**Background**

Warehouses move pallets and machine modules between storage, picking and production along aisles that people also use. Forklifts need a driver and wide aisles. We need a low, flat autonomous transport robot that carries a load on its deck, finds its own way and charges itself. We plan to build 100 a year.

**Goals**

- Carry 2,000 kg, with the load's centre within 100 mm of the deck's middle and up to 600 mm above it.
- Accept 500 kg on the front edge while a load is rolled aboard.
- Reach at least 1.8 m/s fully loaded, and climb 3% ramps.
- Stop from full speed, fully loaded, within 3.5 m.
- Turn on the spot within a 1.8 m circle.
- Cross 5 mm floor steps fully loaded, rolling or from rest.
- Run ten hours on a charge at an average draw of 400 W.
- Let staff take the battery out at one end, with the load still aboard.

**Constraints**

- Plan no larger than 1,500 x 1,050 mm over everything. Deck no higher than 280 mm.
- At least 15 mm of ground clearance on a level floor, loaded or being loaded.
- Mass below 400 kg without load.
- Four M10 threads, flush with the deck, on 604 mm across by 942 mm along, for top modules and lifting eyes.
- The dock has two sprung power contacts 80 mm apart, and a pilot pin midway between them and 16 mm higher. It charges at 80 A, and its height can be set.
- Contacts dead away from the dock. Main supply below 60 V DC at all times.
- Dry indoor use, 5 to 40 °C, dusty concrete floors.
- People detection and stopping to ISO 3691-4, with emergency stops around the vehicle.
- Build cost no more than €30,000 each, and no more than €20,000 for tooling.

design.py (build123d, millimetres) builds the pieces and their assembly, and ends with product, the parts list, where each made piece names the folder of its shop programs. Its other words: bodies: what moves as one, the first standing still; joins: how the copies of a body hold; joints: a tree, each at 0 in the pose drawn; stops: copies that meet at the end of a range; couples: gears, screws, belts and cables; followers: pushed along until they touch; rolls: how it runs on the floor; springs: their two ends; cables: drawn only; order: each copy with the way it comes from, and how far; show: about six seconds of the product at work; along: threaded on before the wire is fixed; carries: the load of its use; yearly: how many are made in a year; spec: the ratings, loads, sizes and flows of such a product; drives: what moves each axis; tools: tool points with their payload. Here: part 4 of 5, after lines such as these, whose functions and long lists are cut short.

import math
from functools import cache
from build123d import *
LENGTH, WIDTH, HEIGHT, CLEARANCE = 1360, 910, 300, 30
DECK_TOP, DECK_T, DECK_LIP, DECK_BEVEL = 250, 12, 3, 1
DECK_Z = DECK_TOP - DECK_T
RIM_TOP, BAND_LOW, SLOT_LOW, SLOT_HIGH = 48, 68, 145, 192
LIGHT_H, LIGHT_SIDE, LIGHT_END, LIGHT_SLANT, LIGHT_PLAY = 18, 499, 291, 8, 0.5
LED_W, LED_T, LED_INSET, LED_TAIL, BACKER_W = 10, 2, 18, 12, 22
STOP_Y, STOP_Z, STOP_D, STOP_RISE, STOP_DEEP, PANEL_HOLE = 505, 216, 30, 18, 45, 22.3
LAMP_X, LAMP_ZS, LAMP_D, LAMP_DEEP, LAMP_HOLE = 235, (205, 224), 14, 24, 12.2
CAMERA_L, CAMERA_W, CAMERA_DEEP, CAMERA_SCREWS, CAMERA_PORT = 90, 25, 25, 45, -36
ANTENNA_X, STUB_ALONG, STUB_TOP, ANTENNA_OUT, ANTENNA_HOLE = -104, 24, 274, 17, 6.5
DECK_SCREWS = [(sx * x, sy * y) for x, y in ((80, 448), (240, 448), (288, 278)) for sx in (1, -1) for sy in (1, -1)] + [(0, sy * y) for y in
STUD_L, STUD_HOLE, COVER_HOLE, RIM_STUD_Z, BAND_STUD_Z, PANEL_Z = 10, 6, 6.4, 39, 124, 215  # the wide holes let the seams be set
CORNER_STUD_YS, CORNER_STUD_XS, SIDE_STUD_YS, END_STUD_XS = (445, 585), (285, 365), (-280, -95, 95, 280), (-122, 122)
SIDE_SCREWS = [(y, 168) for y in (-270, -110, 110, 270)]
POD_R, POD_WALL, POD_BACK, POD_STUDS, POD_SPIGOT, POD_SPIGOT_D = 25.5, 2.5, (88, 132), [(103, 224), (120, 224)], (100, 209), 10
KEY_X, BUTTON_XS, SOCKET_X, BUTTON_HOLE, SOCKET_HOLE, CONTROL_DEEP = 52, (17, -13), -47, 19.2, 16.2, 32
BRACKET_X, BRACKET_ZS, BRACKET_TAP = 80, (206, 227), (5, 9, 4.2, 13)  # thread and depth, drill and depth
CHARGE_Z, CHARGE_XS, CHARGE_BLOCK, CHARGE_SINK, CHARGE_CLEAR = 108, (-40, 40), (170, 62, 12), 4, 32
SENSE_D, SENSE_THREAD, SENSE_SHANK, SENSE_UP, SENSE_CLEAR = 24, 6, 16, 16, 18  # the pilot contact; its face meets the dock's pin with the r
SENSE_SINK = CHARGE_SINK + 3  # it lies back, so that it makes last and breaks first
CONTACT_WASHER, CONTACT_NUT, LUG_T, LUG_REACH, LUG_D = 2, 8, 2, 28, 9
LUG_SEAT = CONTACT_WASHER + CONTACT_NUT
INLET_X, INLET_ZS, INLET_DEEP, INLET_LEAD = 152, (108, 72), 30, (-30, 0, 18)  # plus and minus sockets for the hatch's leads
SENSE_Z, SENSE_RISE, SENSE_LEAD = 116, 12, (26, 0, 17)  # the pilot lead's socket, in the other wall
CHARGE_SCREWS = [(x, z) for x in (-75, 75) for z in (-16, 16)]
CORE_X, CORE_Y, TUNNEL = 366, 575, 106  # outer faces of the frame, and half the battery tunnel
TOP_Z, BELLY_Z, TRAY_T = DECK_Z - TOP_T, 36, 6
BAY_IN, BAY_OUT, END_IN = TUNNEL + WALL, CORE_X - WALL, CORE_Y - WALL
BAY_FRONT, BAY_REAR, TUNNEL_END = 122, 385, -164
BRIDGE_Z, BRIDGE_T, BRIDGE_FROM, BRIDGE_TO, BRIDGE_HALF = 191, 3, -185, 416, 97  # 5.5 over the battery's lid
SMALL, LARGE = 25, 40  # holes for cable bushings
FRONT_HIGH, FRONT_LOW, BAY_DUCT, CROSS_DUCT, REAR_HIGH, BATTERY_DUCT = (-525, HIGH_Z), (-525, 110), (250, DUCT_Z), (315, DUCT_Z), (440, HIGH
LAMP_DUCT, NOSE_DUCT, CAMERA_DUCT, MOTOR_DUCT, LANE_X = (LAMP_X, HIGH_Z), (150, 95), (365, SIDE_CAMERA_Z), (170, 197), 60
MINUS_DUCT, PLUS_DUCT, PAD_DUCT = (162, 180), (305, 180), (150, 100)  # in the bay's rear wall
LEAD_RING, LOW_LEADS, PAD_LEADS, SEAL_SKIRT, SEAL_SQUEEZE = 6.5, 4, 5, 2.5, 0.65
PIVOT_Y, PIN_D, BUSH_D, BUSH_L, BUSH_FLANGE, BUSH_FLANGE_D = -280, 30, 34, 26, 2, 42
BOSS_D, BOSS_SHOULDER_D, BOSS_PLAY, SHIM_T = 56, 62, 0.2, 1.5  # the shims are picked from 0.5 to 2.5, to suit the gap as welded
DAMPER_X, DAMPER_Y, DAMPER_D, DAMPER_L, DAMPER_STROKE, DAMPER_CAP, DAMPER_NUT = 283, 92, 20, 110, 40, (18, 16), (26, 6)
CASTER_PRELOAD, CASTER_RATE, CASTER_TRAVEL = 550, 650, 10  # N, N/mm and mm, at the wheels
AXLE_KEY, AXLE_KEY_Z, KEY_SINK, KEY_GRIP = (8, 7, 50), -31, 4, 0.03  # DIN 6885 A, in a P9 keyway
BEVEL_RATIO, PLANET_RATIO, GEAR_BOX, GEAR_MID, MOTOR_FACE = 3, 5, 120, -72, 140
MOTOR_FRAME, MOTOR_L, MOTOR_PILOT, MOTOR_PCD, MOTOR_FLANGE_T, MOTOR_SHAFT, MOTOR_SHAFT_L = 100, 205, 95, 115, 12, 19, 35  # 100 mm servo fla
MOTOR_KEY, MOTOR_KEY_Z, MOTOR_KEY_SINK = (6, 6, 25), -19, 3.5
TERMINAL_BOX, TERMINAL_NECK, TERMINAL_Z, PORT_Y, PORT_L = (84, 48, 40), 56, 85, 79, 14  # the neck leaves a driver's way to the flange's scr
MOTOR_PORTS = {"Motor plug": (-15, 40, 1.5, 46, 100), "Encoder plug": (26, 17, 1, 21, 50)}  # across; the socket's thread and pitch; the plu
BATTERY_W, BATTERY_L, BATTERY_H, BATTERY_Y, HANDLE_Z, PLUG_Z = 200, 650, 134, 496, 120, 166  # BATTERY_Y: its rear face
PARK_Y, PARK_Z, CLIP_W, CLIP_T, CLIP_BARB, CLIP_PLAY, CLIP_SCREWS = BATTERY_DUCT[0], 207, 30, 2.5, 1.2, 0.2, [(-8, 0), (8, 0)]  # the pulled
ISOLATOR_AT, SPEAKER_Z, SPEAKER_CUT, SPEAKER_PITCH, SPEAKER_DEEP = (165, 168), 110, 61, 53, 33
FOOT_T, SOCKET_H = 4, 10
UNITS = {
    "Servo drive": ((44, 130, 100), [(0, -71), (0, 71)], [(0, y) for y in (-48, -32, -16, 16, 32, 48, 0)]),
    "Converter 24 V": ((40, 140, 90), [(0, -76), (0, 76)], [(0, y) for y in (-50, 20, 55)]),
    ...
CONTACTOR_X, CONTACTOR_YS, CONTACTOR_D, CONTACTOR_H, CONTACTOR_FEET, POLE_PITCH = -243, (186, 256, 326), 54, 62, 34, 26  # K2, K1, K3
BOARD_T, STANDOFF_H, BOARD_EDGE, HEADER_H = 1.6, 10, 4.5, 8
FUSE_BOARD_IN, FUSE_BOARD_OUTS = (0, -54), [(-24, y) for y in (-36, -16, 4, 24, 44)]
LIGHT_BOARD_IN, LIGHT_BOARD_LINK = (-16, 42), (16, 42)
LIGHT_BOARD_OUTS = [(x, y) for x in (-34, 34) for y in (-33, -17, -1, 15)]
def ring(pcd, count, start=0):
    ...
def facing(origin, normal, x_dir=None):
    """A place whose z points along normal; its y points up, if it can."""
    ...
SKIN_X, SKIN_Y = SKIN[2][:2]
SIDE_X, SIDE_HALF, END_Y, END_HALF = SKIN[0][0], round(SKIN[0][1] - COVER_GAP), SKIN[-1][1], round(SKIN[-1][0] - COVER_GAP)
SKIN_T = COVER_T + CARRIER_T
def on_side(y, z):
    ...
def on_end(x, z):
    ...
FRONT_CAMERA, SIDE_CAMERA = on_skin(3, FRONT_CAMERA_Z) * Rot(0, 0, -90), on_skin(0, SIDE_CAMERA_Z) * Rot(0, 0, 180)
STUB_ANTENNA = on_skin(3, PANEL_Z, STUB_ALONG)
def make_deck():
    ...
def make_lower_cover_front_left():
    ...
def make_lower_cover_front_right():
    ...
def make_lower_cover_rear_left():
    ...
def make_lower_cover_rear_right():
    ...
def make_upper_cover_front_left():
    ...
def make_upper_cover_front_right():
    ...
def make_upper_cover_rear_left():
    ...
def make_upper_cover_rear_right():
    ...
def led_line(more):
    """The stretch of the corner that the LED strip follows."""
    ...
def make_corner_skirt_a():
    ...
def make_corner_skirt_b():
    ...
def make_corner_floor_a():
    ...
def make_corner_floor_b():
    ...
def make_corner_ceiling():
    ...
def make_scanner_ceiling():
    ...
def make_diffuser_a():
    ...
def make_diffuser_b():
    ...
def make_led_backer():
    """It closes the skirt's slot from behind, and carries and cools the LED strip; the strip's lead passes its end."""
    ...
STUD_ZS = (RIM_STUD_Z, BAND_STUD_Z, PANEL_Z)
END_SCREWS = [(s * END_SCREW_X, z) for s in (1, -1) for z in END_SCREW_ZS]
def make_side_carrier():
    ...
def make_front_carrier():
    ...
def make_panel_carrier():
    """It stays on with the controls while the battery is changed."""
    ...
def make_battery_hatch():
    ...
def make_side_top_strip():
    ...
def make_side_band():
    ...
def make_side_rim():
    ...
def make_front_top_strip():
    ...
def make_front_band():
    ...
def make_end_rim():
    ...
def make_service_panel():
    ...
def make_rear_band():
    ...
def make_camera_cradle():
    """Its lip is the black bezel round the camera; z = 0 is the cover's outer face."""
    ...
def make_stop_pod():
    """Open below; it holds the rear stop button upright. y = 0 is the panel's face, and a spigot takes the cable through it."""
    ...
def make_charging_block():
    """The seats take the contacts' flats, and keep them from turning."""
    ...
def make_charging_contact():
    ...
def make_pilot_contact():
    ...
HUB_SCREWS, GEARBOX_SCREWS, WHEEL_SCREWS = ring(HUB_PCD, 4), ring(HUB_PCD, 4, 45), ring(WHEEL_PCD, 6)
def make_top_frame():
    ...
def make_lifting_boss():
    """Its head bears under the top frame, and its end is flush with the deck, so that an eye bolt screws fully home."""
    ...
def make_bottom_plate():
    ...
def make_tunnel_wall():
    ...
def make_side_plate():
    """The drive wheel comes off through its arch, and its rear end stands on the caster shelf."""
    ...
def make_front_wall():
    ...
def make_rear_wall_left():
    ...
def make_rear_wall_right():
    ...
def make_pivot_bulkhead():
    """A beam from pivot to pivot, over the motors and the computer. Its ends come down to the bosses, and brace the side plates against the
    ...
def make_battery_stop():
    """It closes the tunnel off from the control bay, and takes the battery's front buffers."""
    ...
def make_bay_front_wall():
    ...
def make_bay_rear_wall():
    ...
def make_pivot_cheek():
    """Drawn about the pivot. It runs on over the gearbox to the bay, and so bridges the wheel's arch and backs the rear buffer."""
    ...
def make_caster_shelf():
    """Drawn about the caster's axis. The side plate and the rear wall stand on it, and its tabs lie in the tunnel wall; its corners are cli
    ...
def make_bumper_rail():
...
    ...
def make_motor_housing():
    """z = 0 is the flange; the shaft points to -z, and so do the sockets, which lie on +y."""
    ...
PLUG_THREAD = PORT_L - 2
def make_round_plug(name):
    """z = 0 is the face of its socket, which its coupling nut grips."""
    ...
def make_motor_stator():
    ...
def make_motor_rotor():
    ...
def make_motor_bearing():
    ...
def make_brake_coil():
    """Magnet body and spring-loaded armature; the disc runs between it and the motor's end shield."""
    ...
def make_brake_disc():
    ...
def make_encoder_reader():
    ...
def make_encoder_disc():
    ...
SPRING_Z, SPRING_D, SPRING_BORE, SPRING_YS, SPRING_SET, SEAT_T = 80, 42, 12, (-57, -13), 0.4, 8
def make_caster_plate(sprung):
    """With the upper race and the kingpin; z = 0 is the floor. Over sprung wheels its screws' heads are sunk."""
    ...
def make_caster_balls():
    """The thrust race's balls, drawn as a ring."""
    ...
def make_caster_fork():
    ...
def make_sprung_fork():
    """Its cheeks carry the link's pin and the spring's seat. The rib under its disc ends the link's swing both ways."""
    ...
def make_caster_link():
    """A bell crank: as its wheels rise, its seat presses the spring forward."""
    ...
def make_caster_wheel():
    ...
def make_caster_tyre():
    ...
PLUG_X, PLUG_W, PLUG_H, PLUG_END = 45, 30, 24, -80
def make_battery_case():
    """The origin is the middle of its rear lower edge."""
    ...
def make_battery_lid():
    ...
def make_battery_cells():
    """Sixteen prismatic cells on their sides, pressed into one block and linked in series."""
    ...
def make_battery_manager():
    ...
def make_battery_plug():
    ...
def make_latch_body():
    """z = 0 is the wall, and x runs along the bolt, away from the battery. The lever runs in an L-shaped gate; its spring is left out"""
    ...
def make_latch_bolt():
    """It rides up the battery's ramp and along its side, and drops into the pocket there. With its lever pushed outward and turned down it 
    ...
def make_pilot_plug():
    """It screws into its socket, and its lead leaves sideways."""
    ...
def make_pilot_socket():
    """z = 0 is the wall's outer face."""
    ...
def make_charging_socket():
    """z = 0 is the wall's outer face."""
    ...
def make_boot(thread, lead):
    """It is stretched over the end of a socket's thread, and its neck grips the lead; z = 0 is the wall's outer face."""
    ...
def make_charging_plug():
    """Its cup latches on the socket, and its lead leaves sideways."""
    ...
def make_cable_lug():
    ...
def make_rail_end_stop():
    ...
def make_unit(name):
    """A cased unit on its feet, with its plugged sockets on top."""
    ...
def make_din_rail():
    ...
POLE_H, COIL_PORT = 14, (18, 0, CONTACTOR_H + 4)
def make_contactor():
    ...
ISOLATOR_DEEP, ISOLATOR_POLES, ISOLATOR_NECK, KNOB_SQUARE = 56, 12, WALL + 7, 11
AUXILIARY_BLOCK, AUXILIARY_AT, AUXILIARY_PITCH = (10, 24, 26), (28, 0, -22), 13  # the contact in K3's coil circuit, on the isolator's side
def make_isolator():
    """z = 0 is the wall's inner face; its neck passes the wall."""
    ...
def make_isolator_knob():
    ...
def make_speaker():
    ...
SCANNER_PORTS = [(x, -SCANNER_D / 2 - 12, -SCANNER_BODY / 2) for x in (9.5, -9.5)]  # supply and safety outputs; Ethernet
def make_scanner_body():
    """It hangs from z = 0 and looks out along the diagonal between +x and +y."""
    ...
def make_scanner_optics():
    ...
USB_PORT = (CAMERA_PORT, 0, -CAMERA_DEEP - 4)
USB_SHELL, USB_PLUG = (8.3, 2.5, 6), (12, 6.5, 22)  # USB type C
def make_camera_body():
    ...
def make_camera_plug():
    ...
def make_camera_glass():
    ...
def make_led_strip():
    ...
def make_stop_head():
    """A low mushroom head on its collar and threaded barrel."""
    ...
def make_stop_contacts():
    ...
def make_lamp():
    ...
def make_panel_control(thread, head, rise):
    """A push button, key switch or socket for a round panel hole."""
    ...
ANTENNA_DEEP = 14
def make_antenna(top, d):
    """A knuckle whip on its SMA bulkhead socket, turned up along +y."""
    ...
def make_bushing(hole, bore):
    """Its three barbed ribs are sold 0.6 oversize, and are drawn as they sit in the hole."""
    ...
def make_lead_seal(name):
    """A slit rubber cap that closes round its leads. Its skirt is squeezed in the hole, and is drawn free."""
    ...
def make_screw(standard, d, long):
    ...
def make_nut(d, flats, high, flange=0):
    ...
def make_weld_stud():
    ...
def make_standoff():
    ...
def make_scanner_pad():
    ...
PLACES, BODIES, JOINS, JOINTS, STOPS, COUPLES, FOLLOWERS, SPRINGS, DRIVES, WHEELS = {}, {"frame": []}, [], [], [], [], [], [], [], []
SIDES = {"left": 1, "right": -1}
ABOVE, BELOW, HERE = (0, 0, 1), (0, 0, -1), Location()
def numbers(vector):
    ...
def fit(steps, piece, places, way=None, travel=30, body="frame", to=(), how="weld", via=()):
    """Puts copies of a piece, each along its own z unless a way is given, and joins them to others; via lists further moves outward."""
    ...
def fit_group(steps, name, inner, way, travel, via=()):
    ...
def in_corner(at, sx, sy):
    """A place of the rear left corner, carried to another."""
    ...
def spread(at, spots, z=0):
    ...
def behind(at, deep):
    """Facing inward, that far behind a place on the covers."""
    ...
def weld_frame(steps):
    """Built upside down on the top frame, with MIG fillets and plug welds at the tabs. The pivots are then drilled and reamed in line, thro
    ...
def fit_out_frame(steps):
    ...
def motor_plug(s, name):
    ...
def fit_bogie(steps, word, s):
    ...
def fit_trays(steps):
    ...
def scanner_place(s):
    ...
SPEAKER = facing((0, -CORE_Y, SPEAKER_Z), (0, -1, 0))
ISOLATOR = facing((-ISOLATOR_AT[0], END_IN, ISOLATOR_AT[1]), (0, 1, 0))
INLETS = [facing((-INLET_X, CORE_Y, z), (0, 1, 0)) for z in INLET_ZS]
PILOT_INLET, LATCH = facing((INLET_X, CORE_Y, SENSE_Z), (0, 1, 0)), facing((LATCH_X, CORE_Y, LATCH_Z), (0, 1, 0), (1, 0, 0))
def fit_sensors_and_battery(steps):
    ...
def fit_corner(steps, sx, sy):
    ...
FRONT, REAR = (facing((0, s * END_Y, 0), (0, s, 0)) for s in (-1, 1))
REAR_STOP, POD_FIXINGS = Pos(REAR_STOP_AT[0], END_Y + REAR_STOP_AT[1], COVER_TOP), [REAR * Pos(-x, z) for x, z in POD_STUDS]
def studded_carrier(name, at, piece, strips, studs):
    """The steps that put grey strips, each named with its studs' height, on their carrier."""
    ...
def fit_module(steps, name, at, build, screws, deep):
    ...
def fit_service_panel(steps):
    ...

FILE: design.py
def fit_hatch(steps):
    """With it and the retaining bar off, and the battery's plug in its clip, the battery slides out as far as its pocket."""
    for k, at in enumerate(INLETS, 1):
        fit(steps, "Charging plug", [at], travel=16, to=[f"Charging socket-{k}"], how="press", via=[(60, 0, 0)])  # it latches, and a button frees it
    fit(steps, "Pilot plug", [PILOT_INLET], travel=12, via=[(-60, 0, 0)])
    build, part, block = studded_carrier("rear", REAR, "Battery hatch", zip(("End rim", "Rear band"), STUD_ZS), END_STUD_XS), [], REAR * Pos(0, CHARGE_Z)
    shanks = [block * Pos(x, 0) for x in CHARGE_XS]
    fit(part, "Charging block", [block])
    fit(part, "Charging contact", [at * Pos(0, 0, CHARGE_BLOCK[2] - CHARGE_SINK) for at in shanks])
    fit(part, "Contact washer", [behind(at, 0) for at in shanks])
    fit(part, "Contact nut", [behind(at, CONTACT_WASHER) for at in shanks])
    fit(part, "Pilot contact", [block * Pos(0, SENSE_UP, CHARGE_BLOCK[2] - SENSE_SINK)])
    fit(part, "Pilot nut", [behind(block * Pos(0, SENSE_UP), 0)])
    fit_group(build, "charging block", part, Plane(REAR).z_dir, 30)
    fit(build, "Cap screw M4x25", spread(block, CHARGE_SCREWS, CHARGE_BLOCK[2]))
    fit(build, "Flange nut M4", [behind(spot, SKIN_T) for spot in spread(block, CHARGE_SCREWS)], travel=10)
    fit(build, "Cable lug", [behind(at, LUG_SEAT) for at in shanks])  # clamped between two brass nuts, so that its joint does not rely on the block
    fit(build, "Lug nut", [behind(at, LUG_SEAT + LUG_T) for at in shanks])
    fit_module(steps, "rear", REAR, build, END_SCREWS, END_Y - CORE_Y)


ORDER = []
weld_frame(ORDER)
fit_out_frame(ORDER)
for word, side in SIDES.items():
    fit_bogie(ORDER, word, side)
fit_trays(ORDER)
fit_sensors_and_battery(ORDER)
for corner in ((1, -1), (-1, -1), (1, 1), (-1, 1)):
    fit_corner(ORDER, *corner)
for word, side in SIDES.items():
    flank = facing((side * SIDE_X, 0, 0), (side, 0, 0))
    fit_module(ORDER, word, flank, studded_carrier(word, flank, "Side carrier", zip(("Side rim", "Side band", "Side top strip"), STUD_ZS), SIDE_STUD_YS), SIDE_SCREWS, SIDE_X - CORE_X)
fit_module(ORDER, "front", FRONT, studded_carrier("front", FRONT, "Front carrier", zip(("End rim", "Front band", "Front top strip"), STUD_ZS), END_STUD_XS), END_SCREWS, END_Y - CORE_Y)
fit_service_panel(ORDER)
fit_hatch(ORDER)
fit(ORDER, "Deck", [Pos(0, 0, DECK_Z)])
fit(ORDER, "Deck screw", [Pos(x, y, DECK_TOP) for x, y in DECK_SCREWS])

# ================================================================ harness
RED, BLACK_LEAD, ORANGE, GREEN, YELLOW, BLUE, GREY_LEAD = (f"{colour} rubber" for colour in ("red", "black", "orange", "green", "yellow", "blue", "grey"))
CABLES, BEND_DS, FLEX_DS = [], 3.3, 10  # bend radii in diameters, at rest and where a cable moves
LANE_XS, LANE_ZS = (9, 3, -3, -9, -13.5), (197, 203, 209, 215)  # the cables of each side lie on the bridge, over the battery
CROSS_ZS = (198, 204, 209)  # and those from bay to bay pass under the ones from the rear


def cable(d, finish, *route, start="frame"):
    """Straight runs from point to point, with a bend at each corner; its first point and bend may lie on another body, and it then starts with a slack arch."""
    spots = [Vector(p) for p in route]
    ways = [(b - a).normalized() for a, b in zip(spots, spots[1:])]
    through = [(spots[0], ways[0])]
    for k, (corner, a, b) in enumerate(zip(spots[1:], ways, ways[1:])):
        reach = max((FLEX_DS if start != "frame" and k < 3 else BEND_DS) * d * math.tan(math.radians(a.get_angle(b)) / 2), d / 2)
        through += [(corner - a * reach, a), (corner + b * reach, b)]
    through.append((spots[-1], ways[-1]))
    CABLES.append({"d": d, "finish": finish, "through": [["frame" if k > 2 else start, numbers(spot), numbers(way)] for k, (spot, way) in enumerate(through)]})


def sockets(piece, copy=0):
    (_, _, high), _, spots = UNITS[piece]
    return [(PLACES[piece][copy] * Pos(x, y, high + SOCKET_H)).position for x, y in spots]


def headers(board, *spots):
    return [(PLACES[board][0] * Pos(x, y, BOARD_T + HEADER_H)).position for x, y in spots]


def rise(socket, z):
    """Out of a socket, straight up to z."""
    return [socket, (socket.X, socket.Y, z)]


def drop(socket, z):
    return rise(socket, z)[::-1]


def out_of(at, deep, straight):
    """From the back of a part in a cover, straight inward."""
    return [(at * Pos(0, 0, -z)).position for z in (deep, deep + straight)]


def lane(s, column, row, y, socket):
    """Joins a lane at y, runs forward, through the pivot bulkhead if need be, and drops into a socket of the control tray."""
    x, z = s * (LANE_X + LANE_XS[column]), LANE_ZS[row]
    return [(x, y, z), (x, PIVOT_Y - 35 if socket.Y < PIVOT_Y else BRIDGE_FROM - 10, z), *drop(socket, z)]


def cross_over(s, aside, row):
    """Over the bridge, from the bay on side s to the other."""
    return [(k * s * (BAY_IN + 24), CROSS_DUCT[0] + aside, CROSS_ZS[row]) for k in (1, -1)]


def from_bay(s, column, row, socket):
    y = BAY_DUCT[0] - LANE_XS[column]
    return [(s * (BAY_IN + 22), y, LANE_ZS[row]), *lane(s, column, row, y, socket)]


def from_rear(s, column, row, socket):
    """From the pocket over a rear caster."""
    y, z = REAR_HIGH[0] + 5 * (column - 1), LANE_ZS[row] - 6
    return [(s * (BAY_IN + 30), y, z), (s * (TUNNEL - 10), y, z), *lane(s, column, row, y, socket)]


def from_front(s, duct, across, up, socket):
    """From the room of a front caster."""
    y, z = duct[0] + across, duct[1] + up
    return [(s * (BAY_IN + 18), y, z), (s * (TUNNEL - 14), y, z), *drop(socket, z)]


LEFT_DRIVE, RIGHT_DRIVE = sockets("Servo drive", 0), sockets("Servo drive", 1)  # motor, encoder, control, 24 V, plus, minus, brake supply
SAFETY, COMPUTER, ROUTER = sockets("Safety controller"), sockets("Computer"), sockets("Router")
BRANCHES, LIGHTS = headers("Distribution board", *FUSE_BOARD_OUTS), headers("Light board", *LIGHT_BOARD_OUTS)
RELAY, CHOPPER = sockets("Power relay"), sockets("Brake chopper")  # plus, minus, switched plus, key; and plus, minus, thermal contact
PILOT_IN, CHARGE_CONTROL, PILOT_OUT = sockets("Charge relay")
DIODES_OUT, FROM_DOCK, FROM_BOARD = sockets("Supply diodes")
K2_COIL, K1_COIL, K3_COIL = [(at * Pos(*COIL_PORT)).position for at in PLACES["Contactor"]]


def ahead(socket, reach):
    """In front of a unit on a bay's wall."""
    return socket + Vector(0, reach, 0)


def battery_lead(aside, up=0):
    """From the battery's plug to its duct."""
    y, z = BATTERY_Y + PLUG_W / 2 + aside, PLUG_Z + up
    return [(PLUG_X + PLUG_END, y, z), (PLUG_X + PLUG_END - 14, y, z), (18 - TUNNEL, BATTERY_DUCT[0] + aside, BATTERY_DUCT[1] + up)]


def wire_power():
    (main_out, main_in), (bus, right_out, left_out), small, (post,) = sockets("Main fuse"), sockets("Drive fuses"), sockets("Auxiliary fuse"), sockets("Minus post")
    (out_24, plus_24, minus_24), (out_12, plus_12, minus_12) = sockets("Converter 24 V"), sockets("Converter 12 V")
    drives, between, _, battery, _, charger = [Vector(CONTACTOR_X, y, BELLY_Z + CONTACTOR_H + POLE_H - 2) for y in POLE_YS]
    lug, (y, z), (heavy, light, _) = Vector(3, 0, 0), BATTERY_DUCT, CROSS_ZS
    (pole_x, pole_z), pole_y = ISOLATOR_AT, END_IN - ISOLATOR_DEEP
    cable(8, RED, *battery_lead(6), (-212, y + 6, z), (-212, 470, pole_z), (ISOLATOR_POLES - pole_x, 470, pole_z), (ISOLATOR_POLES - pole_x, pole_y, pole_z))
    cable(8, RED, (-ISOLATOR_POLES - 6 - pole_x, pole_y + 6, pole_z), (-PLUS_DUCT[0], pole_y + 6, PLUS_DUCT[1]), (-PLUS_DUCT[0], main_in.Y, PLUS_DUCT[1]), (main_in.X, main_in.Y, 120), main_in)
    cable(8, BLACK_LEAD, *battery_lead(-6), (-145, y - 6, z), (-MINUS_DUCT[0], 430, MINUS_DUCT[1]), (-MINUS_DUCT[0], post.Y, MINUS_DUCT[1]), post)
    cable(8, RED, *rise(main_out, battery.Z), battery - 9 * lug, battery - lug)
    for x, inlet, up, finish, end in zip(CHARGE_XS[::-1], INLETS, (PAD_LEADS, -PAD_LEADS), (RED, BLACK_LEAD), ([(-PAD_DUCT[0], charger.Y, PAD_DUCT[1] + PAD_LEADS), charger + lug], [(-PAD_DUCT[0], 370, PAD_DUCT[1] - PAD_LEADS), post])):
        barrel, lead, turn = Vector(x + LUG_REACH, END_Y - LUG_SEAT - LUG_D / 2, CHARGE_Z), (inlet * Pos(*INLET_LEAD)).position, x + LUG_REACH + 28
        low = lead.Y if up > 0 else barrel.Y - 2  # the loops let the hatch come away far enough to pull the plugs
        cable(8, finish, barrel, (turn, barrel.Y, CHARGE_Z), (turn, barrel.Y - 4, CHARGE_Z - 54), (x - 25, low, CHARGE_Z - 54), (lead.X + 30, lead.Y, lead.Z), lead)
        cable(8, finish, *out_of(inlet, INLET_DEEP, 25), (-PAD_DUCT[0], BAY_REAR + 40, PAD_DUCT[1] + up), *end)

    cable(8, RED, drives - lug, *drop(bus, drives.Z))
    cable(7, RED, *rise(right_out, 180), *drop(RIGHT_DRIVE[4], 180))
    cable(7, BLACK_LEAD, post, (post.X - 12, post.Y - 12, 180), *drop(RIGHT_DRIVE[5], 180))
    cable(7, RED, *rise(left_out, heavy - 8), *cross_over(-1, -3.6, 0), *drop(LEFT_DRIVE[4], heavy))
    cable(7, BLACK_LEAD, post, (-200, 345, 140), (-200, CROSS_DUCT[0] + 3.6, heavy), cross_over(-1, 3.6, 0)[1], *drop(LEFT_DRIVE[5], heavy))
    for finish, pole, socket, high in zip((RED, BLACK_LEAD), LEFT_DRIVE[4:], CHOPPER, (180, 172)):
        cable(7, finish, pole, (pole.X + 14, pole.Y + 4, high), (socket.X, pole.Y + 4, high), ahead(socket, 25), socket)
    cable(3, YELLOW, CHOPPER[2], ahead(CHOPPER[2], 25), *from_bay(1, 4, 1, SAFETY[25]))

    for d, pole, socket, reach in zip((4, 3, 3), (battery, between, drives), small, (55, 45, 30)):
        cable(d, RED, pole + lug, pole + 9 * lug, pole + 9 * lug + Vector(0, 0, 30), ahead(socket, reach), socket)
    for socket, end in zip(small[4:], sockets("Precharge resistor")):
        cable(3, RED, socket, ahead(socket, 20), (end.X - 30, end.Y - 25, 160), *drop(end, 100))
    cable(4, RED, small[3], ahead(small[3], 35), *cross_over(-1, 4.5, 1), *drop(RELAY[0], light))
    cable(4, BLACK_LEAD, post, (-165, 335, light), *cross_over(-1, 0, 1), *drop(minus_24, light))
    cable(4, RED, *rise(RELAY[2], 165), *drop(plus_24, 165))
    cable(4, RED, plus_24, (plus_24.X - 10, plus_24.Y + 8, 160), *drop(plus_12, 160))
    cable(4, BLACK_LEAD, minus_24, (minus_24.X + 8, minus_24.Y + 8, 155), *drop(minus_12, 150))
    cable(4, BLACK_LEAD, minus_12, (minus_12.X + 8, minus_12.Y, 140), *drop(RELAY[1], 140))
    cable(6, GREY_LEAD, *rise(out_24, 160), (250, out_24.Y + 12, 160), *drop(*headers("Distribution board", FUSE_BOARD_IN), 120))
    cable(5, GREY_LEAD, *rise(out_12, LANE_ZS[0] - 10), (190, 265, LANE_ZS[0] - 10), *from_bay(1, 3, 0, COMPUTER[14]))
    cable(5, GREY_LEAD, *rise(BRANCHES[0], FROM_BOARD.Z - 8), (FROM_BOARD.X - 4, BRANCHES[0].Y + 40, FROM_BOARD.Z), ahead(FROM_BOARD, -30), FROM_BOARD)
    cable(5, GREY_LEAD, DIODES_OUT, ahead(DIODES_OUT, -30), *from_bay(1, 0, 0, SAFETY[17]))
    for column, (branch, user) in enumerate(zip(BRANCHES[1:], (*headers("Light board", LIGHT_BOARD_IN), ROUTER[5])), 1):
        cable(5, GREY_LEAD, *rise(branch, LANE_ZS[0]), *from_bay(1, column, 0, user))
    cable(4, GREY_LEAD, *rise(BRANCHES[3], 165), *drop(LEFT_DRIVE[3], 165))
    cable(4, GREY_LEAD, *rise(BRANCHES[4], light), *cross_over(1, -4.5, 1), *drop(RIGHT_DRIVE[3], light))


def wire_pilot():
    """K3's coil circuit: pilot contact, the isolator's auxiliary contact, charge relay, coil, minus post."""
    lead, (post,), (x, z), (_, light, high) = (PILOT_INLET * Pos(*SENSE_LEAD)).position, sockets("Minus post"), PLUS_DUCT, CROSS_ZS
    first, second = [(ISOLATOR * Pos(*AUXILIARY_AT) * Pos(AUXILIARY_BLOCK[0] / 2, k * AUXILIARY_PITCH / 2)).position for k in (1, -1)]
    through = lambda end, up: [(-x, BAY_REAR - 16, z + up), (-x, BAY_REAR + 60, z + up), (-250, BAY_REAR + 100, end.Z), (-250, end.Y, end.Z), end]
    cable(3, RED, *out_of(PLACES["Pilot contact"][0], SENSE_SHANK, 17), (20, lead.Y + 4, 80), (65, lead.Y + 4, 80), lead - Vector(25, 0, 0), lead)
    cable(3, RED, *out_of(PILOT_INLET, INLET_DEEP, 25), *[(PAD_DUCT[0], y, up) for y, up in ((BAY_REAR + 40, PAD_DUCT[1]), (BAY_REAR - 14, PAD_DUCT[1]), (BAY_REAR - 14, light))], *cross_over(1, 9, 1),
          (-200, BAY_REAR - 35, high + 4), (20 - x, BAY_REAR - 35, high + 4), *through(first, 6.5))
    cable(3, RED, PILOT_IN, ahead(PILOT_IN, -16), (18 - x, PILOT_IN.Y - 16, z - 6.5), (14 - x, BAY_REAR - 32, z - 6.5), *through(second, -6.5))
    cable(3, RED, PILOT_OUT, ahead(PILOT_OUT, -14), (PILOT_OUT.X, PILOT_OUT.Y - 14, 150), *drop(K3_COIL, 125))
    cable(3, BLACK_LEAD, *rise(K3_COIL, 128), *drop(post, 128))
    cable(3, RED, PILOT_IN, ahead(PILOT_IN, -28), (PILOT_IN.X + 20, CROSS_DUCT[0], high), *cross_over(-1, 0, 2), (FROM_DOCK.X, CROSS_DUCT[0], high), ahead(FROM_DOCK, -14), FROM_DOCK)
    cable(3, YELLOW, CHARGE_CONTROL, ahead(CHARGE_CONTROL, -45), *from_bay(-1, 4, 1, SAFETY[19]))


def wire_drives():
    x, z = MOTOR_DUCT
    for (word, s), drive, stop, (brake, *brake_lane) in zip(SIDES.items(), (LEFT_DRIVE, RIGHT_DRIVE), (SAFETY[16], SAFETY[9]), ((SAFETY[26], 1, 1), (SAFETY[18], 3, 0))):
        for (name, (*_, long)), d, finish, aside, socket in zip(MOTOR_PORTS.items(), (11, 6), (ORANGE, GREEN), (-3.5, 6), drive):
            plug, duct = (motor_plug(s, name) * Pos(0, 0, long - PLUG_THREAD)).position, s * x + aside
            cable(d, finish, plug, plug + Vector(0, 30, 0), ((plug.X + duct) / 2, 0, z + 18), (duct, BAY_FRONT - 25, z), (duct, socket.Y, z), socket, start=f"{word} bogie")
        cable(5, YELLOW, *rise(drive[2], LANE_ZS[1]), *from_bay(s, 0, 1, stop))
        cable(4, YELLOW, *rise(drive[6], LANE_ZS[brake_lane[1]]), *from_bay(s, *brake_lane, brake))
    left, right = LEFT_DRIVE[2], RIGHT_DRIVE[2]
    cable(4, BLUE, right, (right.X - 20, right.Y, LANE_ZS[1]), *from_bay(-1, 1, 1, COMPUTER[9]))
    cable(4, BLUE, right, (right.X - 12, right.Y + 8, LANE_ZS[2]), *cross_over(-1, -9, 1), (left.X + 12, left.Y + 8, LANE_ZS[2]), left)
    beside, (duct_y, duct_z) = -MINUS_DUCT[0] + 6.5, BATTERY_DUCT  # the battery's data lead runs beside its minus lead, to the same plug
    cable(4, BLUE, left, (left.X + 20, left.Y + 8, LANE_ZS[2]), (left.X + 20, CROSS_DUCT[0] - 5, CROSS_ZS[2]), *cross_over(1, -5, 2), (beside, CROSS_DUCT[0] + 12, CROSS_ZS[2]), (beside, BAY_REAR - 22, MINUS_DUCT[1]), (beside, 430, MINUS_DUCT[1]),
          (-135, duct_y - 45, duct_z + 7), (-135, duct_y, duct_z + 7), *battery_lead(0, 7)[::-1])
    for column, coil in enumerate((K2_COIL, K1_COIL, K3_COIL)):
        cable(4, YELLOW, *rise(coil, LANE_ZS[0]), *from_bay(-1, column, 0, SAFETY[10 + column]))


def wire_corners():
    (duct_x, high), (nose_x, nose_z), (camera_y, camera_z), light_z = LAMP_DUCT, NOSE_DUCT, CAMERA_DUCT, BAND_LOW + LIGHT_H / 2
    (_, strip_y), _, (strip_x, _) = led_line(-LED_TAIL / 2)
    for s, (front_stop, rear_stop), (front_camera, rear_camera), lights in ((1, SAFETY[7:9], COMPUTER[7::8], LIGHTS[4:]), (-1, SAFETY[0:2], COMPUTER[0::8], LIGHTS[:4])):
        stop = lambda sy, x: [*out_of(in_corner(on_side(STOP_Y, STOP_Z), s, sy), STOP_DEEP, 12), (s * (CORE_X + 8), sy * STOP_Y, high), (s * x, sy * STOP_Y, high)]
        cable(4, YELLOW, *stop(-1, 335), *[(s * x, -435, TOP_Z - 8) for x in (325, 250)], (s * 165, FRONT_HIGH[0], high), *from_front(s, FRONT_HIGH, 0, 0, front_stop))  # over the arm, behind the nose stop
        cable(4, YELLOW, *stop(1, 300), *from_rear(s, 0, 2, rear_stop))
        for z, up, across, socket in zip(LAMP_ZS, (-3, 3), (LEAD_RING, -LEAD_RING), lights):
            x = s * (duct_x - 4)
            cable(3, GREY_LEAD, *out_of(in_corner(on_end(LAMP_X, z), s, -1), LAMP_DEEP, 12), (x, -CORE_Y - 20, high + up), (x, FRONT_HIGH[0] + across, high + up), *from_front(s, FRONT_HIGH, across, 0, socket))
        usb = lambda at, sy, straight: out_of(in_corner(at * Pos(CAMERA_PORT, 0), s, sy), USB_PLUG[2] - USB_PORT[2], straight)
        cable(4, BLUE, *usb(FRONT_CAMERA, -1, 21), (s * 185, -CORE_Y - 12, 120), (s * nose_x, -CORE_Y - 18, nose_z + 3), (s * nose_x, FRONT_LOW[0] - 16, nose_z + 3), *from_front(s, FRONT_LOW, 0, LOW_LEADS, front_camera)[:2], (s * 85, -490, 160), *drop(front_camera, 160))
        cable(3, GREY_LEAD, (s * strip_x, SKIN_T - SKIN_Y, light_z), (s * strip_x, -640, light_z), (s * 230, -620, light_z), (s * nose_x, -CORE_Y - 22, nose_z - 3), (s * nose_x, FRONT_LOW[0] - 12, nose_z - 3), *from_front(s, FRONT_LOW, 0, -LOW_LEADS, lights[2]))
        cable(4, BLUE, *usb(SIDE_CAMERA, 1, 14), (s * (CORE_X + 9), 410, camera_z + 3), (s * (CORE_X + 9), camera_y, camera_z + 3), (s * 338, camera_y, camera_z + 3), (s * 338, camera_y - 60, LANE_ZS[1]), *from_bay(s, 2, 1, rear_camera))
        cable(3, GREY_LEAD, (s * (SKIN_X - SKIN_T), strip_y, light_z), (s * 425, strip_y, light_z), (s * 425, 450, light_z), (s * (CORE_X + 9), 400, camera_z - 6), (s * (CORE_X + 9), camera_y, camera_z - 3), (s * 343, camera_y, camera_z - 3),
              (s * 343, camera_y - 55, LANE_ZS[1]), *from_bay(s, 3, 1, lights[3]))
    for port, finish, row, (front, rear) in zip(SCANNER_PORTS, (YELLOW, BLUE), (2, 3), ((SAFETY[6], SAFETY[2]), (ROUTER[8], ROUTER[6]))):
        (ahead, astern), up = [(scanner_place(s) * Pos(*port)).position for s in (1, -1)], 6 * row - 15
        cable(5, finish, ahead, (duct_x + 4, ahead.Y, high + up), (duct_x + 4, FRONT_HIGH[0], high + up), *from_front(1, FRONT_HIGH, 0, math.copysign(LEAD_RING, up), front))
        cable(5, finish, astern, (-duct_x - 4, astern.Y, high + up), (-duct_x - 4, 460, high + up), *from_rear(-1, row - 1, row, rear))
    cable(3, BLACK_LEAD, *out_of(in_corner(STUB_ANTENNA, -1, 1), ANTENNA_DEEP, 12), (4 - duct_x, CORE_Y + 18, high), (4 - duct_x, 510, high + 10), *from_rear(-1, 2, 2, ROUTER[0]))

def wire_controls():
    for x, deep, d, finish, s, column, row, socket in ((KEY_X, CONTROL_DEEP, 4, YELLOW, 1, 2, 2, SAFETY[15]), (BUTTON_XS[0], CONTROL_DEEP, 4, YELLOW, 1, 3, 2, SAFETY[14]), (BUTTON_XS[1], CONTROL_DEEP, 4, YELLOW, 1, 2, 3, SAFETY[23]),
                                                       (SOCKET_X, CONTROL_DEEP, 5, BLUE, -1, 3, 2, ROUTER[3]), (ANTENNA_X, ANTENNA_DEEP, 3, BLACK_LEAD, -1, 1, 3, ROUTER[1])):
        round_bracket = [(x + 8, y, PANEL_Z) for y in (CORE_Y + 5, CORE_Y - 45)] if abs(x) > BRACKET_X else []
        over_leads = [(x, y, TOP_Z - 6) for y in (PARK_Y + 20, PARK_Y - 20)] if x == SOCKET_X else []  # the parked plug's leads pass under it
        cable(d, finish, *out_of(REAR * Pos(-x, PANEL_Z), deep, 10), *round_bracket, *over_leads, *lane(s, column, row, 480 if round_bracket or over_leads else PARK_Y + 22, socket))
    key_lane, (duct, _) = LANE_X + LANE_XS[1], cross_over(1, 6, 2)
    cable(3, RED, *out_of(REAR * Pos(-KEY_X - 5, PANEL_Z), CONTROL_DEEP, 10), (key_lane, 535, LANE_ZS[3]), (key_lane, duct[1], LANE_ZS[3]), duct, *drop(RELAY[3], duct[2]))
    (x, z), contacts = POD_SPIGOT, REAR_STOP * Pos(-18, -10)
    cable(4, YELLOW, (contacts.position.X, contacts.position.Y, z), (x, END_Y + 11, z), (x, CORE_Y - 30, z), *lane(1, 1, 2, 480, SAFETY[5]))
    (link,), (inertial,) = headers("Light board", LIGHT_BOARD_LINK), sockets("Inertial sensor")
    for d, a, b, z in ((5, COMPUTER[5], ROUTER[4], 152), (5, COMPUTER[2], SAFETY[13], 170), (4, COMPUTER[1], link, 152), (3, COMPUTER[6], inertial, 125)):
        cable(d, BLUE, *rise(a, z), *drop(b, z))
    cable(3, BLACK_LEAD, *out_of(SPEAKER, SPEAKER_DEEP, 14), (0, -500, 178), *drop(COMPUTER[3], 178))


wire_power()
wire_pilot()
wire_drives()
wire_corners()
wire_controls()

if __name__ == "__main__":
    assembly = Compound(children=[
        *[at * make_top_frame() for at in PLACES["Top frame"]],  # Top frame
        *[at * make_lifting_boss() for at in PLACES["Lifting boss"]],  # Lifting boss
        *[at * make_pivot_bulkhead() for at in PLACES["Pivot bulkhead"]],  # Pivot bulkhead
        *[at * make_panel_bracket() for at in PLACES["Panel bracket"]],  # Panel bracket
        *[at * make_pivot_cheek() for at in PLACES["Pivot cheek"]],  # Pivot cheek
        *[at * make_tunnel_wall() for at in PLACES["Tunnel wall"]],  # Tunnel wall
        *[at * make_side_plate() for at in PLACES["Side plate"]],  # Side plate
        *[at * make_bay_front_wall() for at in PLACES["Bay front wall"]],  # Bay front wall
        *[at * make_bay_rear_wall() for at in PLACES["Bay rear wall"]],  # Bay rear wall
        *[at * make_rear_wall_left() for at in PLACES["Rear wall left"]],  # Rear wall left
        *[at * make_caster_shelf() for at in PLACES["Caster shelf"]],  # Caster shelf
        *[at * make_rear_wall_right() for at in PLACES["Rear wall right"]],  # Rear wall right
        *[at * make_front_wall() for at in PLACES["Front wall"]],  # Front wall
        *[at * make_cable_bridge() for at in PLACES["Cable bridge"]],  # Cable bridge
        *[at * make_battery_stop() for at in PLACES["Battery stop"]],  # Battery stop
        *[at * make_bottom_plate() for at in PLACES["Bottom plate"]],  # Bottom plate
        *[at * make_bumper_rail() for at in PLACES["Bumper rail"]],  # Bumper rail
        *[at * make_bushing(SMALL, 19) for at in PLACES["Small cable bushing"]],  # Small cable bushing
        *[at * make_bushing(LARGE, 32) for at in PLACES["Large cable bushing"]],  # Large cable bushing
        *[at * make_lead_seal("Five-lead seal") for at in PLACES["Five-lead seal"]],  # Five-lead seal
        *[at * make_lead_seal("Three-lead seal") for at in PLACES["Three-lead seal"]],  # Three-lead seal
        *[at * make_lead_seal("Two-lead seal") for at in PLACES["Two-lead seal"]],  # Two-lead seal
        *[at * make_lead_seal("Charge lead seal") for at in PLACES["Charge lead seal"]],  # Charge lead seal
        *[at * make_lead_seal("Pilot lead seal") for at in PLACES["Pilot lead seal"]],  # Pilot lead seal
        *[at * make_plug_clip() for at in PLACES["Plug clip"]],  # Plug clip
        *[at * make_screw("ISO10642", 5, 16) for at in PLACES["Countersunk screw M5x16"]],  # Countersunk screw M5x16
        *[at * make_battery_rail() for at in PLACES["Battery rail"]],  # Battery rail
        *[at * make_screw("ISO10642", 5, 12) for at in PLACES["Countersunk screw M5x12"]],  # Countersunk screw M5x12
        *[at * make_bogie_arm() for at in PLACES["Bogie arm"]],  # Bogie arm
        *[at * make_pivot_boss() for at in PLACES["Pivot boss"]],  # Pivot boss
        *[at * make_caster_pad() for at in PLACES["Caster pad"]],  # Caster pad
        *[at * make_pivot_bush() for at in PLACES["Pivot bush"]],  # Pivot bush
        *[at * make_hub_housing() for at in PLACES["Hub housing"]],  # Hub housing
        *[at * make_bearing_cup() for at in PLACES["Bearing cup"]],  # Bearing cup
        *[at * make_bearing_cone() for at in PLACES["Bearing cone"]],  # Bearing cone
        *[at * make_shaft_seal() for at in PLACES["Shaft seal"]],  # Shaft seal
        *[at * make_axle() for at in PLACES["Axle"]],  # Axle
        *[at * make_axle_nut() for at in PLACES["Axle nut"]],  # Axle nut
        *[at * make_key(*AXLE_KEY) for at in PLACES["Axle key"]],  # Axle key
        *[at * make_screw("ISO4762", 8, 25) for at in PLACES["Cap screw M8x25"]],  # Cap screw M8x25
        *[at * make_gearbox_housing() for at in PLACES["Gearbox housing"]],  # Gearbox housing
        *[at * make_gearbox_output() for at in PLACES["Gearbox output"]],  # Gearbox output
        *[at * make_gearbox_carrier() for at in PLACES["Gearbox carrier"]],  # Gearbox carrier
        *[at * make_gearbox_sun() for at in PLACES["Gearbox sun"]],  # Gearbox sun
        *[at * make_motor_stator() for at in PLACES["Motor stator"]],  # Motor stator
        *[at * make_motor_housing() for at in PLACES["Motor housing"]],  # Motor housing
        *[at * make_brake_coil() for at in PLACES["Brake coil"]],  # Brake coil
        *[at * make_encoder_reader() for at in PLACES["Encoder reader"]],  # Encoder reader
        *[at * make_motor_bearing() for at in PLACES["Motor bearing"]],  # Motor bearing
        *[at * make_brake_disc() for at in PLACES["Brake disc"]],  # Brake disc
        *[at * make_encoder_disc() for at in PLACES["Encoder disc"]],  # Encoder disc
        *[at * make_motor_rotor() for at in PLACES["Motor rotor"]],  # Motor rotor
        *[at * make_key(*MOTOR_KEY) for at in PLACES["Motor key"]],  # Motor key
        *[at * make_screw("ISO4762", 8, 40) for at in PLACES["Cap screw M8x40"]],  # Cap screw M8x40
        *[at * make_wheel_core() for at in PLACES["Wheel core"]],  # Wheel core
        *[at * make_tyre() for at in PLACES["Tyre"]],  # Tyre
        *[at * make_screw("ISO4762", 8, 20) for at in PLACES["Cap screw M8x20"]],  # Cap screw M8x20
        *[at * make_caster_plate(False) for at in PLACES["Caster plate"]],  # Caster plate
        *[at * make_caster_balls() for at in PLACES["Caster balls"]],  # Caster balls
        *[at * make_caster_fork() for at in PLACES["Caster fork"]],  # Caster fork
        *[at * make_caster_wheel() for at in PLACES["Caster wheel"]],  # Caster wheel
        *[at * make_caster_tyre() for at in PLACES["Caster tyre"]],  # Caster tyre
        *[at * make_screw("ISO4762", 10, 25) for at in PLACES["Cap screw M10x25"]],  # Cap screw M10x25
        *[at * make_caster_plate(True) for at in PLACES["Sprung caster plate"]],  # Sprung caster plate
        *[at * make_caster_balls() for at in PLACES["Sprung caster balls"]],  # Sprung caster balls
        *[at * make_sprung_fork() for at in PLACES["Sprung caster fork"]],  # Sprung caster fork
        *[at * make_caster_link() for at in PLACES["Sprung caster link"]],  # Sprung caster link
        *[at * make_washer(SPRING_BORE, SPRING_D, SPRING_YS[1] - SPRING_YS[0] + SPRING_SET) for at in PLACES["Caster spring"]],  # Caster spring
        *[at * make_caster_wheel() for at in PLACES["Sprung caster wheel"]],  # Sprung caster wheel
        *[at * make_caster_tyre() for at in PLACES["Sprung caster tyre"]],  # Sprung caster tyre
        *[at * make_screw("ISO4762", 10, 20) for at in PLACES["Cap screw M10x20"]],  # Cap screw M10x20
        *[at * make_buffer("Buffer") for at in PLACES["Buffer"]],  # Buffer
        *[at * make_buffer("Nose stop") for at in PLACES["Nose stop"]],  # Nose stop
        *[at * make_damper_body() for at in PLACES["Damper body"]],  # Damper body
        *[at * make_damper_rod() for at in PLACES["Damper rod"]],  # Damper rod
        *[at * make_nut(DAMPER_D, *DAMPER_NUT) for at in PLACES["Damper nut"]],  # Damper nut
        *[at * make_washer(PIN_D, BUSH_FLANGE_D, SHIM_T) for at in PLACES["Shim ring"]],  # Shim ring
        *[at * make_pivot_pin() for at in PLACES["Pivot pin"]],  # Pivot pin
        *[at * make_pin_keeper() for at in PLACES["Pin keeper"]],  # Pin keeper
        *[at * make_round_plug("Motor plug") for at in PLACES["Motor plug"]],  # Motor plug
        *[at * make_round_plug("Encoder plug") for at in PLACES["Encoder plug"]],  # Encoder plug
        *[at * make_screw("ISO7380", 6, 12) for at in PLACES["Button screw M6x12"]],  # Button screw M6x12
        *[at * make_supply_tray() for at in PLACES["Supply tray"]],  # Supply tray
        *[at * make_unit("Servo drive") for at in PLACES["Servo drive"]],  # Servo drive
        *[at * make_unit("Converter 24 V") for at in PLACES["Converter 24 V"]],  # Converter 24 V
        *[at * make_unit("Converter 12 V") for at in PLACES["Converter 12 V"]],  # Converter 12 V
        *[at * make_unit("Power relay") for at in PLACES["Power relay"]],  # Power relay
        *[at * make_unit("Brake chopper") for at in PLACES["Brake chopper"]],  # Brake chopper
        *[at * make_unit("Supply diodes") for at in PLACES["Supply diodes"]],  # Supply diodes
        *[at * make_unit("Charge relay") for at in PLACES["Charge relay"]],  # Charge relay
        *[at * make_standoff() for at in PLACES["Standoff"]],  # Standoff
        *[at * make_distribution_board() for at in PLACES["Distribution board"]],  # Distribution board
        *[at * make_screw("ISO7380", 3, 6) for at in PLACES["Button screw M3x6"]],  # Button screw M3x6
        *[at * make_screw("ISO4762", 4, 10) for at in PLACES["Cap screw M4x10"]],  # Cap screw M4x10
        *[at * make_power_tray() for at in PLACES["Power tray"]],  # Power tray
        *[at * make_unit("Main fuse") for at in PLACES["Main fuse"]],  # Main fuse
        *[at * make_unit("Drive fuses") for at in PLACES["Drive fuses"]],  # Drive fuses
        *[at * make_unit("Auxiliary fuse") for at in PLACES["Auxiliary fuse"]],  # Auxiliary fuse
        *[at * make_unit("Minus post") for at in PLACES["Minus post"]],  # Minus post
        *[at * make_unit("Precharge resistor") for at in PLACES["Precharge resistor"]],  # Precharge resistor
        *[at * make_contactor() for at in PLACES["Contactor"]],  # Contactor
        *[at * make_contactor_link() for at in PLACES["Contactor link"]],  # Contactor link
        *[at * make_nut(6, 10, 6, 14.2) for at in PLACES["Flange nut M6"]],  # Flange nut M6
        *[at * make_contactor_guard() for at in PLACES["Contactor guard"]],  # Contactor guard
        *[at * make_control_tray() for at in PLACES["Control tray"]],  # Control tray
        *[at * make_unit("Computer") for at in PLACES["Computer"]],  # Computer
        *[at * make_unit("Router") for at in PLACES["Router"]],  # Router
        *[at * make_unit("Inertial sensor") for at in PLACES["Inertial sensor"]],  # Inertial sensor
        *[at * make_light_board() for at in PLACES["Light board"]],  # Light board
        *[at * make_din_rail() for at in PLACES["DIN rail"]],  # DIN rail
        *[at * make_screw("ISO7380", 4, 6) for at in PLACES["Button screw M4x6"]],  # Button screw M4x6
        *[at * make_unit("Safety controller") for at in PLACES["Safety controller"]],  # Safety controller
        *[at * make_rail_end_stop() for at in PLACES["Rail end stop"]],  # Rail end stop
        *[at * make_speaker() for at in PLACES["Speaker"]],  # Speaker
        *[at * make_screw("ISO4762", 3, 8) for at in PLACES["Cap screw M3x8"]],  # Cap screw M3x8
        *[at * make_isolator() for at in PLACES["Isolator"]],  # Isolator
        *[at * make_nut(22, 26, 3) for at in PLACES["Panel nut M22"]],  # Panel nut M22
        *[at * make_isolator_knob() for at in PLACES["Isolator knob"]],  # Isolator knob
        *[at * make_charging_socket() for at in PLACES["Charging socket"]],  # Charging socket
        *[at * make_pilot_socket() for at in PLACES["Pilot socket"]],  # Pilot socket
        *[at * make_boot(22, 8) for at in PLACES["Charging boot"]],  # Charging boot
        *[at * make_boot(16, 3) for at in PLACES["Pilot boot"]],  # Pilot boot
        *[at * make_scanner_body() for at in PLACES["Scanner body"]],  # Scanner body
        *[at * make_scanner_optics() for at in PLACES["Scanner optics"]],  # Scanner optics
        *[at * make_scanner_pad() for at in PLACES["Scanner pad"]],  # Scanner pad
        *[at * make_screw("ISO4762", 5, 16) for at in PLACES["Cap screw M5x16"]],  # Cap screw M5x16
        *[at * make_battery_case() for at in PLACES["Battery case"]],  # Battery case
        *[at * make_battery_lid() for at in PLACES["Battery lid"]],  # Battery lid
        *[at * make_battery_manager() for at in PLACES["Battery manager"]],  # Battery manager
        *[at * make_battery_cells() for at in PLACES["Battery cells"]],  # Battery cells
        *[at * make_battery_plug() for at in PLACES["Battery plug"]],  # Battery plug
        *[at * make_latch_body() for at in PLACES["Latch body"]],  # Latch body
        *[at * make_latch_bolt() for at in PLACES["Latch bolt"]],  # Latch bolt
        *[at * make_retaining_bar() for at in PLACES["Retaining bar"]],  # Retaining bar
        *[at * make_corner_skirt_b() for at in PLACES["Corner skirt B"]],  # Corner skirt B
        *[at * make_weld_stud() for at in PLACES["Weld stud"]],  # Weld stud
        *[at * make_corner_floor_b() for at in PLACES["Corner floor B"]],  # Corner floor B
        *[at * make_lower_cover_front_left() for at in PLACES["Lower cover front left"]],  # Lower cover front left
        *[at * make_nut(4, 7, 4.6, 10) for at in PLACES["Flange nut M4"]],  # Flange nut M4
        *[at * make_diffuser_b() for at in PLACES["Diffuser B"]],  # Diffuser B
        *[at * make_led_strip() for at in PLACES["LED strip"]],  # LED strip
        *[at * make_led_backer() for at in PLACES["LED backer"]],  # LED backer
        *[at * make_camera_cradle() for at in PLACES["Camera cradle"]],  # Camera cradle
        *[at * make_camera_body() for at in PLACES["Camera body"]],  # Camera body
        *[at * make_camera_glass() for at in PLACES["Camera glass"]],  # Camera glass
        *[at * make_camera_plug() for at in PLACES["Camera plug"]],  # Camera plug
        *[at * make_screw("ISO7380", 5, 10) for at in PLACES["Button screw M5x10"]],  # Button screw M5x10
        *[at * make_scanner_ceiling() for at in PLACES["Scanner ceiling"]],  # Scanner ceiling
        *[at * make_upper_cover_front_left() for at in PLACES["Upper cover front left"]],  # Upper cover front left
        *[at * make_stop_head() for at in PLACES["Stop button"]],  # Stop button
        *[at * make_stop_contacts() for at in PLACES["Stop contacts"]],  # Stop contacts
        *[at * make_lamp() for at in PLACES["Lamp"]],  # Lamp
        *[at * make_nut(12, 15, 2.5) for at in PLACES["Panel nut M12"]],  # Panel nut M12
        *[at * make_corner_skirt_a() for at in PLACES["Corner skirt A"]],  # Corner skirt A
        *[at * make_corner_floor_a() for at in PLACES["Corner floor A"]],  # Corner floor A
        *[at * make_lower_cover_front_right() for at in PLACES["Lower cover front right"]],  # Lower cover front right
        *[at * make_diffuser_a() for at in PLACES["Diffuser A"]],  # Diffuser A
        *[at * make_corner_ceiling() for at in PLACES["Corner ceiling"]],  # Corner ceiling
        *[at * make_upper_cover_front_right() for at in PLACES["Upper cover front right"]],  # Upper cover front right
        *[at * make_lower_cover_rear_left() for at in PLACES["Lower cover rear left"]],  # Lower cover rear left
        *[at * make_upper_cover_rear_left() for at in PLACES["Upper cover rear left"]],  # Upper cover rear left
        *[at * make_lower_cover_rear_right() for at in PLACES["Lower cover rear right"]],  # Lower cover rear right
        *[at * make_upper_cover_rear_right() for at in PLACES["Upper cover rear right"]],  # Upper cover rear right
        *[at * make_antenna(STUB_TOP, 6) for at in PLACES["Radio antenna"]],  # Radio antenna
        *[at * make_nut(6.35, 8, 2) for at in PLACES["Antenna nut"]],  # Antenna nut
        *[at * make_side_carrier() for at in PLACES["Side carrier"]],  # Side carrier
        *[at * make_side_rim() for at in PLACES["Side rim"]],  # Side rim
        *[at * make_side_band() for at in PLACES["Side band"]],  # Side band
        *[at * make_side_top_strip() for at in PLACES["Side top strip"]],  # Side top strip
        *[at * make_front_carrier() for at in PLACES["Front carrier"]],  # Front carrier
        *[at * make_end_rim() for at in PLACES["End rim"]],  # End rim
        *[at * make_front_band() for at in PLACES["Front band"]],  # Front band
        *[at * make_front_top_strip() for at in PLACES["Front top strip"]],  # Front top strip
        *[at * make_panel_carrier() for at in PLACES["Panel carrier"]],  # Panel carrier
        *[at * make_battery_hatch() for at in PLACES["Battery hatch"]],  # Battery hatch
        *[at * make_rear_band() for at in PLACES["Rear band"]],  # Rear band
        *[at * make_service_panel() for at in PLACES["Service panel"]],  # Service panel
        *[at * make_stop_pod() for at in PLACES["Stop pod"]],  # Stop pod
        *[at * make_panel_control(22, 27, 6) for at in PLACES["Key switch"]],  # Key switch
        *[at * make_panel_control(19, 22, 3) for at in PLACES["Push button"]],  # Push button
        *[at * make_nut(19, 22, 2.5) for at in PLACES["Panel nut M19"]],  # Panel nut M19
        *[at * make_panel_control(16, 20, 12) for at in PLACES["Network socket"]],  # Network socket
        *[at * make_nut(16, 19, 2.8) for at in PLACES["Panel nut M16"]],  # Panel nut M16
        *[at * make_antenna(HEIGHT, 10) for at in PLACES["Wi-Fi antenna"]],  # Wi-Fi antenna
        *[at * make_screw("ISO7380", 5, 12) for at in PLACES["Button screw M5x12"]],  # Button screw M5x12
        *[at * make_charging_plug() for at in PLACES["Charging plug"]],  # Charging plug
        *[at * make_pilot_plug() for at in PLACES["Pilot plug"]],  # Pilot plug
        *[at * make_charging_block() for at in PLACES["Charging block"]],  # Charging block
        *[at * make_charging_contact() for at in PLACES["Charging contact"]],  # Charging contact
        *[at * make_washer(10.5, 20, CONTACT_WASHER) for at in PLACES["Contact washer"]],  # Contact washer
        *[at * make_pilot_contact() for at in PLACES["Pilot contact"]],  # Pilot contact
        *[at * make_nut(SENSE_THREAD, 10, 5) for at in PLACES["Pilot nut"]],  # Pilot nut
        *[at * make_nut(10, 16, CONTACT_NUT) for at in PLACES["Contact nut"]],  # Contact nut
        *[at * make_cable_lug() for at in PLACES["Cable lug"]],  # Cable lug
        *[at * make_nut(10, 16, CONTACT_NUT) for at in PLACES["Lug nut"]],  # Lug nut
        *[at * make_screw("ISO4762", 4, 25) for at in PLACES["Cap screw M4x25"]],  # Cap screw M4x25
        *[at * make_deck() for at in PLACES["Deck"]],  # Deck
        *[at * make_screw("ISO10642", 6, 20) for at in PLACES["Deck screw"]],  # Deck screw
    ])


def made(name, material, finish):
    return name, {"folder": name.lower().replace(" ", "_"), "material": material, "finish": finish}


def bought(name, unit, material, finish, grams, *threads):
    return name, {"bought": unit, "material": material, "finish": finish, "grams": grams, **({"threads": list(threads)} if threads else {})}


def standard(name, size, finish="zinc steel"):
    return name, {"bought": size, "finish": finish}


def thread(male, d, pitch, start, end, at=HERE):
    return {"male": male, "d": d, "pitch": pitch, "from": numbers((at * Pos(0, 0, start)).position), "to": numbers((at * Pos(0, 0, end)).position)}


STEEL, SHEET, GREY, BLACK, DARK = "structural steel S355", "aluminium 5052-H32", "#a09ea4 paint", "#141416 paint", "#3a3d3e paint"
MOTOR = "brushless servo motor 48 V 1.5 kW, 4.77 N m at 3000 rpm, 100 mm flange, with 8 N m spring brake 24 V, safety encoder and M40 power socket 70 A"
GEARBOX = "right-angle planetary gearbox 15:1, hollow output 25, 180 N m"
CASTER = "twin-wheel swivel castor 100 x 45, crowned polyurethane, 130 high, trail 60, top plate 150 x 110, 1000 kg"
SPRUNG_CASTER = f"spring-loaded {CASTER}, preload {CASTER_PRELOAD} N, {CASTER_RATE} N/mm, travel {CASTER_TRAVEL}"
DAMPER = "hydraulic shock absorber M20 x 1.5, stroke 40, 1.5 kN at 0.1 m/s, return spring 20 N, with cap"
PACK = "LiFePO4 battery pack 51.2 V 80 Ah, 120 A, 200 A for 5 s, with its own fuse, protection board and thermistors"
BEARING, SCANNER, CAMERA = "taper roller bearing 32008, 40 x 68 x 19", "safety laser scanner 275 deg, 5.5 m field, with Ethernet range data, 24 V 4 W", "stereo depth camera 90 x 25 x 25, USB 3, 5 V 3 W"
STOP, SWITCH = "emergency stop button 22 mm, low 30 mm head, twist release, 2 NC", "battery isolator switch 60 V 150 A, with early-break auxiliary contact 24 V 6 A"
PLUNGER, BRASS_NUT = "spring latch on a flange, pin 10, stroke 12, with side lever and rest position", "brass hexagon nut M10, 16 across flats, 8 high"

product = {
    "name": "Flat-deck autonomous mobile robot, 2000 kg",
    "yearly": 100,
    "pieces": dict([
        *[made(name, STEEL, BLACK) for name in ("Top frame", "Bottom plate", "Tunnel wall", "Side plate", "Front wall", "Rear wall left", "Rear wall right", "Pivot bulkhead", "Pivot cheek",
                                                "Bay front wall", "Bay rear wall", "Caster shelf", "Battery stop", "Bumper rail", "Panel bracket", "Lifting boss")],
        made("Cable bridge", "mild steel S235", BLACK),
        *[made(name, STEEL, "zinc steel") for name in ("Bogie arm", "Pivot boss", "Caster pad", "Pin keeper", "Retaining bar")],
        made("Wheel core", STEEL, "blackened steel"),
        made("Tyre", "TPU", "#1e1e20 plastic"),
        made("Hub housing", "steel C45", "blackened steel"),
        *[made(name, "alloy steel 42CrMo4", "nickel") for name in ("Axle", "Pivot pin")],
        made("Deck", "aluminium 6061-T6", DARK),
        *[made(f"{level} cover {end} {word}", SHEET, GREY) for level in ("Lower", "Upper") for end in ("front", "rear") for word in SIDES],
        *[made(name, SHEET, GREY) for name in ("Side top strip", "Side band", "Side rim", "Front top strip", "Front band", "End rim", "Service panel", "Rear band")],
        *[made(name, SHEET, BLACK) for name in ("Corner skirt A", "Corner skirt B", "Corner floor A", "Corner floor B", "Corner ceiling", "Scanner ceiling", "Side carrier", "Front carrier", "Panel carrier", "Battery hatch")],
        made("LED backer", SHEET, "aluminium"),
        *[made(f"Diffuser {hand}", "acrylic", "#7fdcff plastic") for hand in "AB"],
        *[made(name, "PA12", "black plastic") for name in ("Camera cradle", "Stop pod")],
        *[made(name, "aluminium 6061-T6", "aluminium") for name in ("Supply tray", "Power tray", "Control tray")],
        made("Battery rail", "acetal (POM)", "white plastic"),
        made("Charging block", "phenolic laminate", "black plastic"),
        *[made(name, "brass C360", "silver") for name in ("Charging contact", "Pilot contact")],
        made("Contactor link", "copper", "tin"),
        *[made(name, "FR4", "green") for name in ("Distribution board", "Light board")],
        *[made(name, "PA12", "black plastic") for name in ("Contactor guard", "Plug clip")],
        bought("Motor housing", MOTOR, "aluminium", "black paint", 1750, *[thread(True, d, pitch, TERMINAL_Z - PORT_L, TERMINAL_Z, Pos(x, PORT_Y)) for x, d, pitch, *_ in MOTOR_PORTS.values()]),
        *[bought(name, f"straight circular plug M{d}, {use}", "zinc", "nickel", grams, thread(False, d, pitch, -PLUG_THREAD, 0))
          for (name, (_, d, pitch, *_)), use, grams in zip(MOTOR_PORTS.items(), ("power 70 A a contact, and brake", "signals"), (480, 55))],
        bought("Motor stator", MOTOR, "laminated silicon steel and copper", "copper", 2400),
        bought("Motor rotor", MOTOR, "steel with neodymium magnets", "steel", 1450),
        bought("Motor bearing", MOTOR, "bearing steel 100Cr6", "steel", 105),
        bought("Brake coil", MOTOR, "steel", "zinc steel", 950),
        bought("Brake disc", MOTOR, "steel with linings", "dark grey plastic", 130),
        bought("Encoder reader", MOTOR, "aluminium", "green plastic", 70),
        bought("Encoder disc", MOTOR, "steel", "steel", 25),
        bought("Gearbox housing", GEARBOX, "aluminium", "grey paint", 5200, *[thread(False, 8, 1.25, 0, -14, Pos(x, y)) for x, y in GEARBOX_SCREWS],
               *[thread(False, 8, 1.25, MOTOR_FACE, MOTOR_FACE - 18, INPUT * Pos(x, y)) for x, y in ring(MOTOR_PCD, 4, 45)]),
        bought("Gearbox output", GEARBOX, "hardened steel", "steel", 1850),
        bought("Gearbox carrier", GEARBOX, "hardened steel", "steel", 650),
        bought("Gearbox sun", GEARBOX, "hardened steel", "steel", 220),
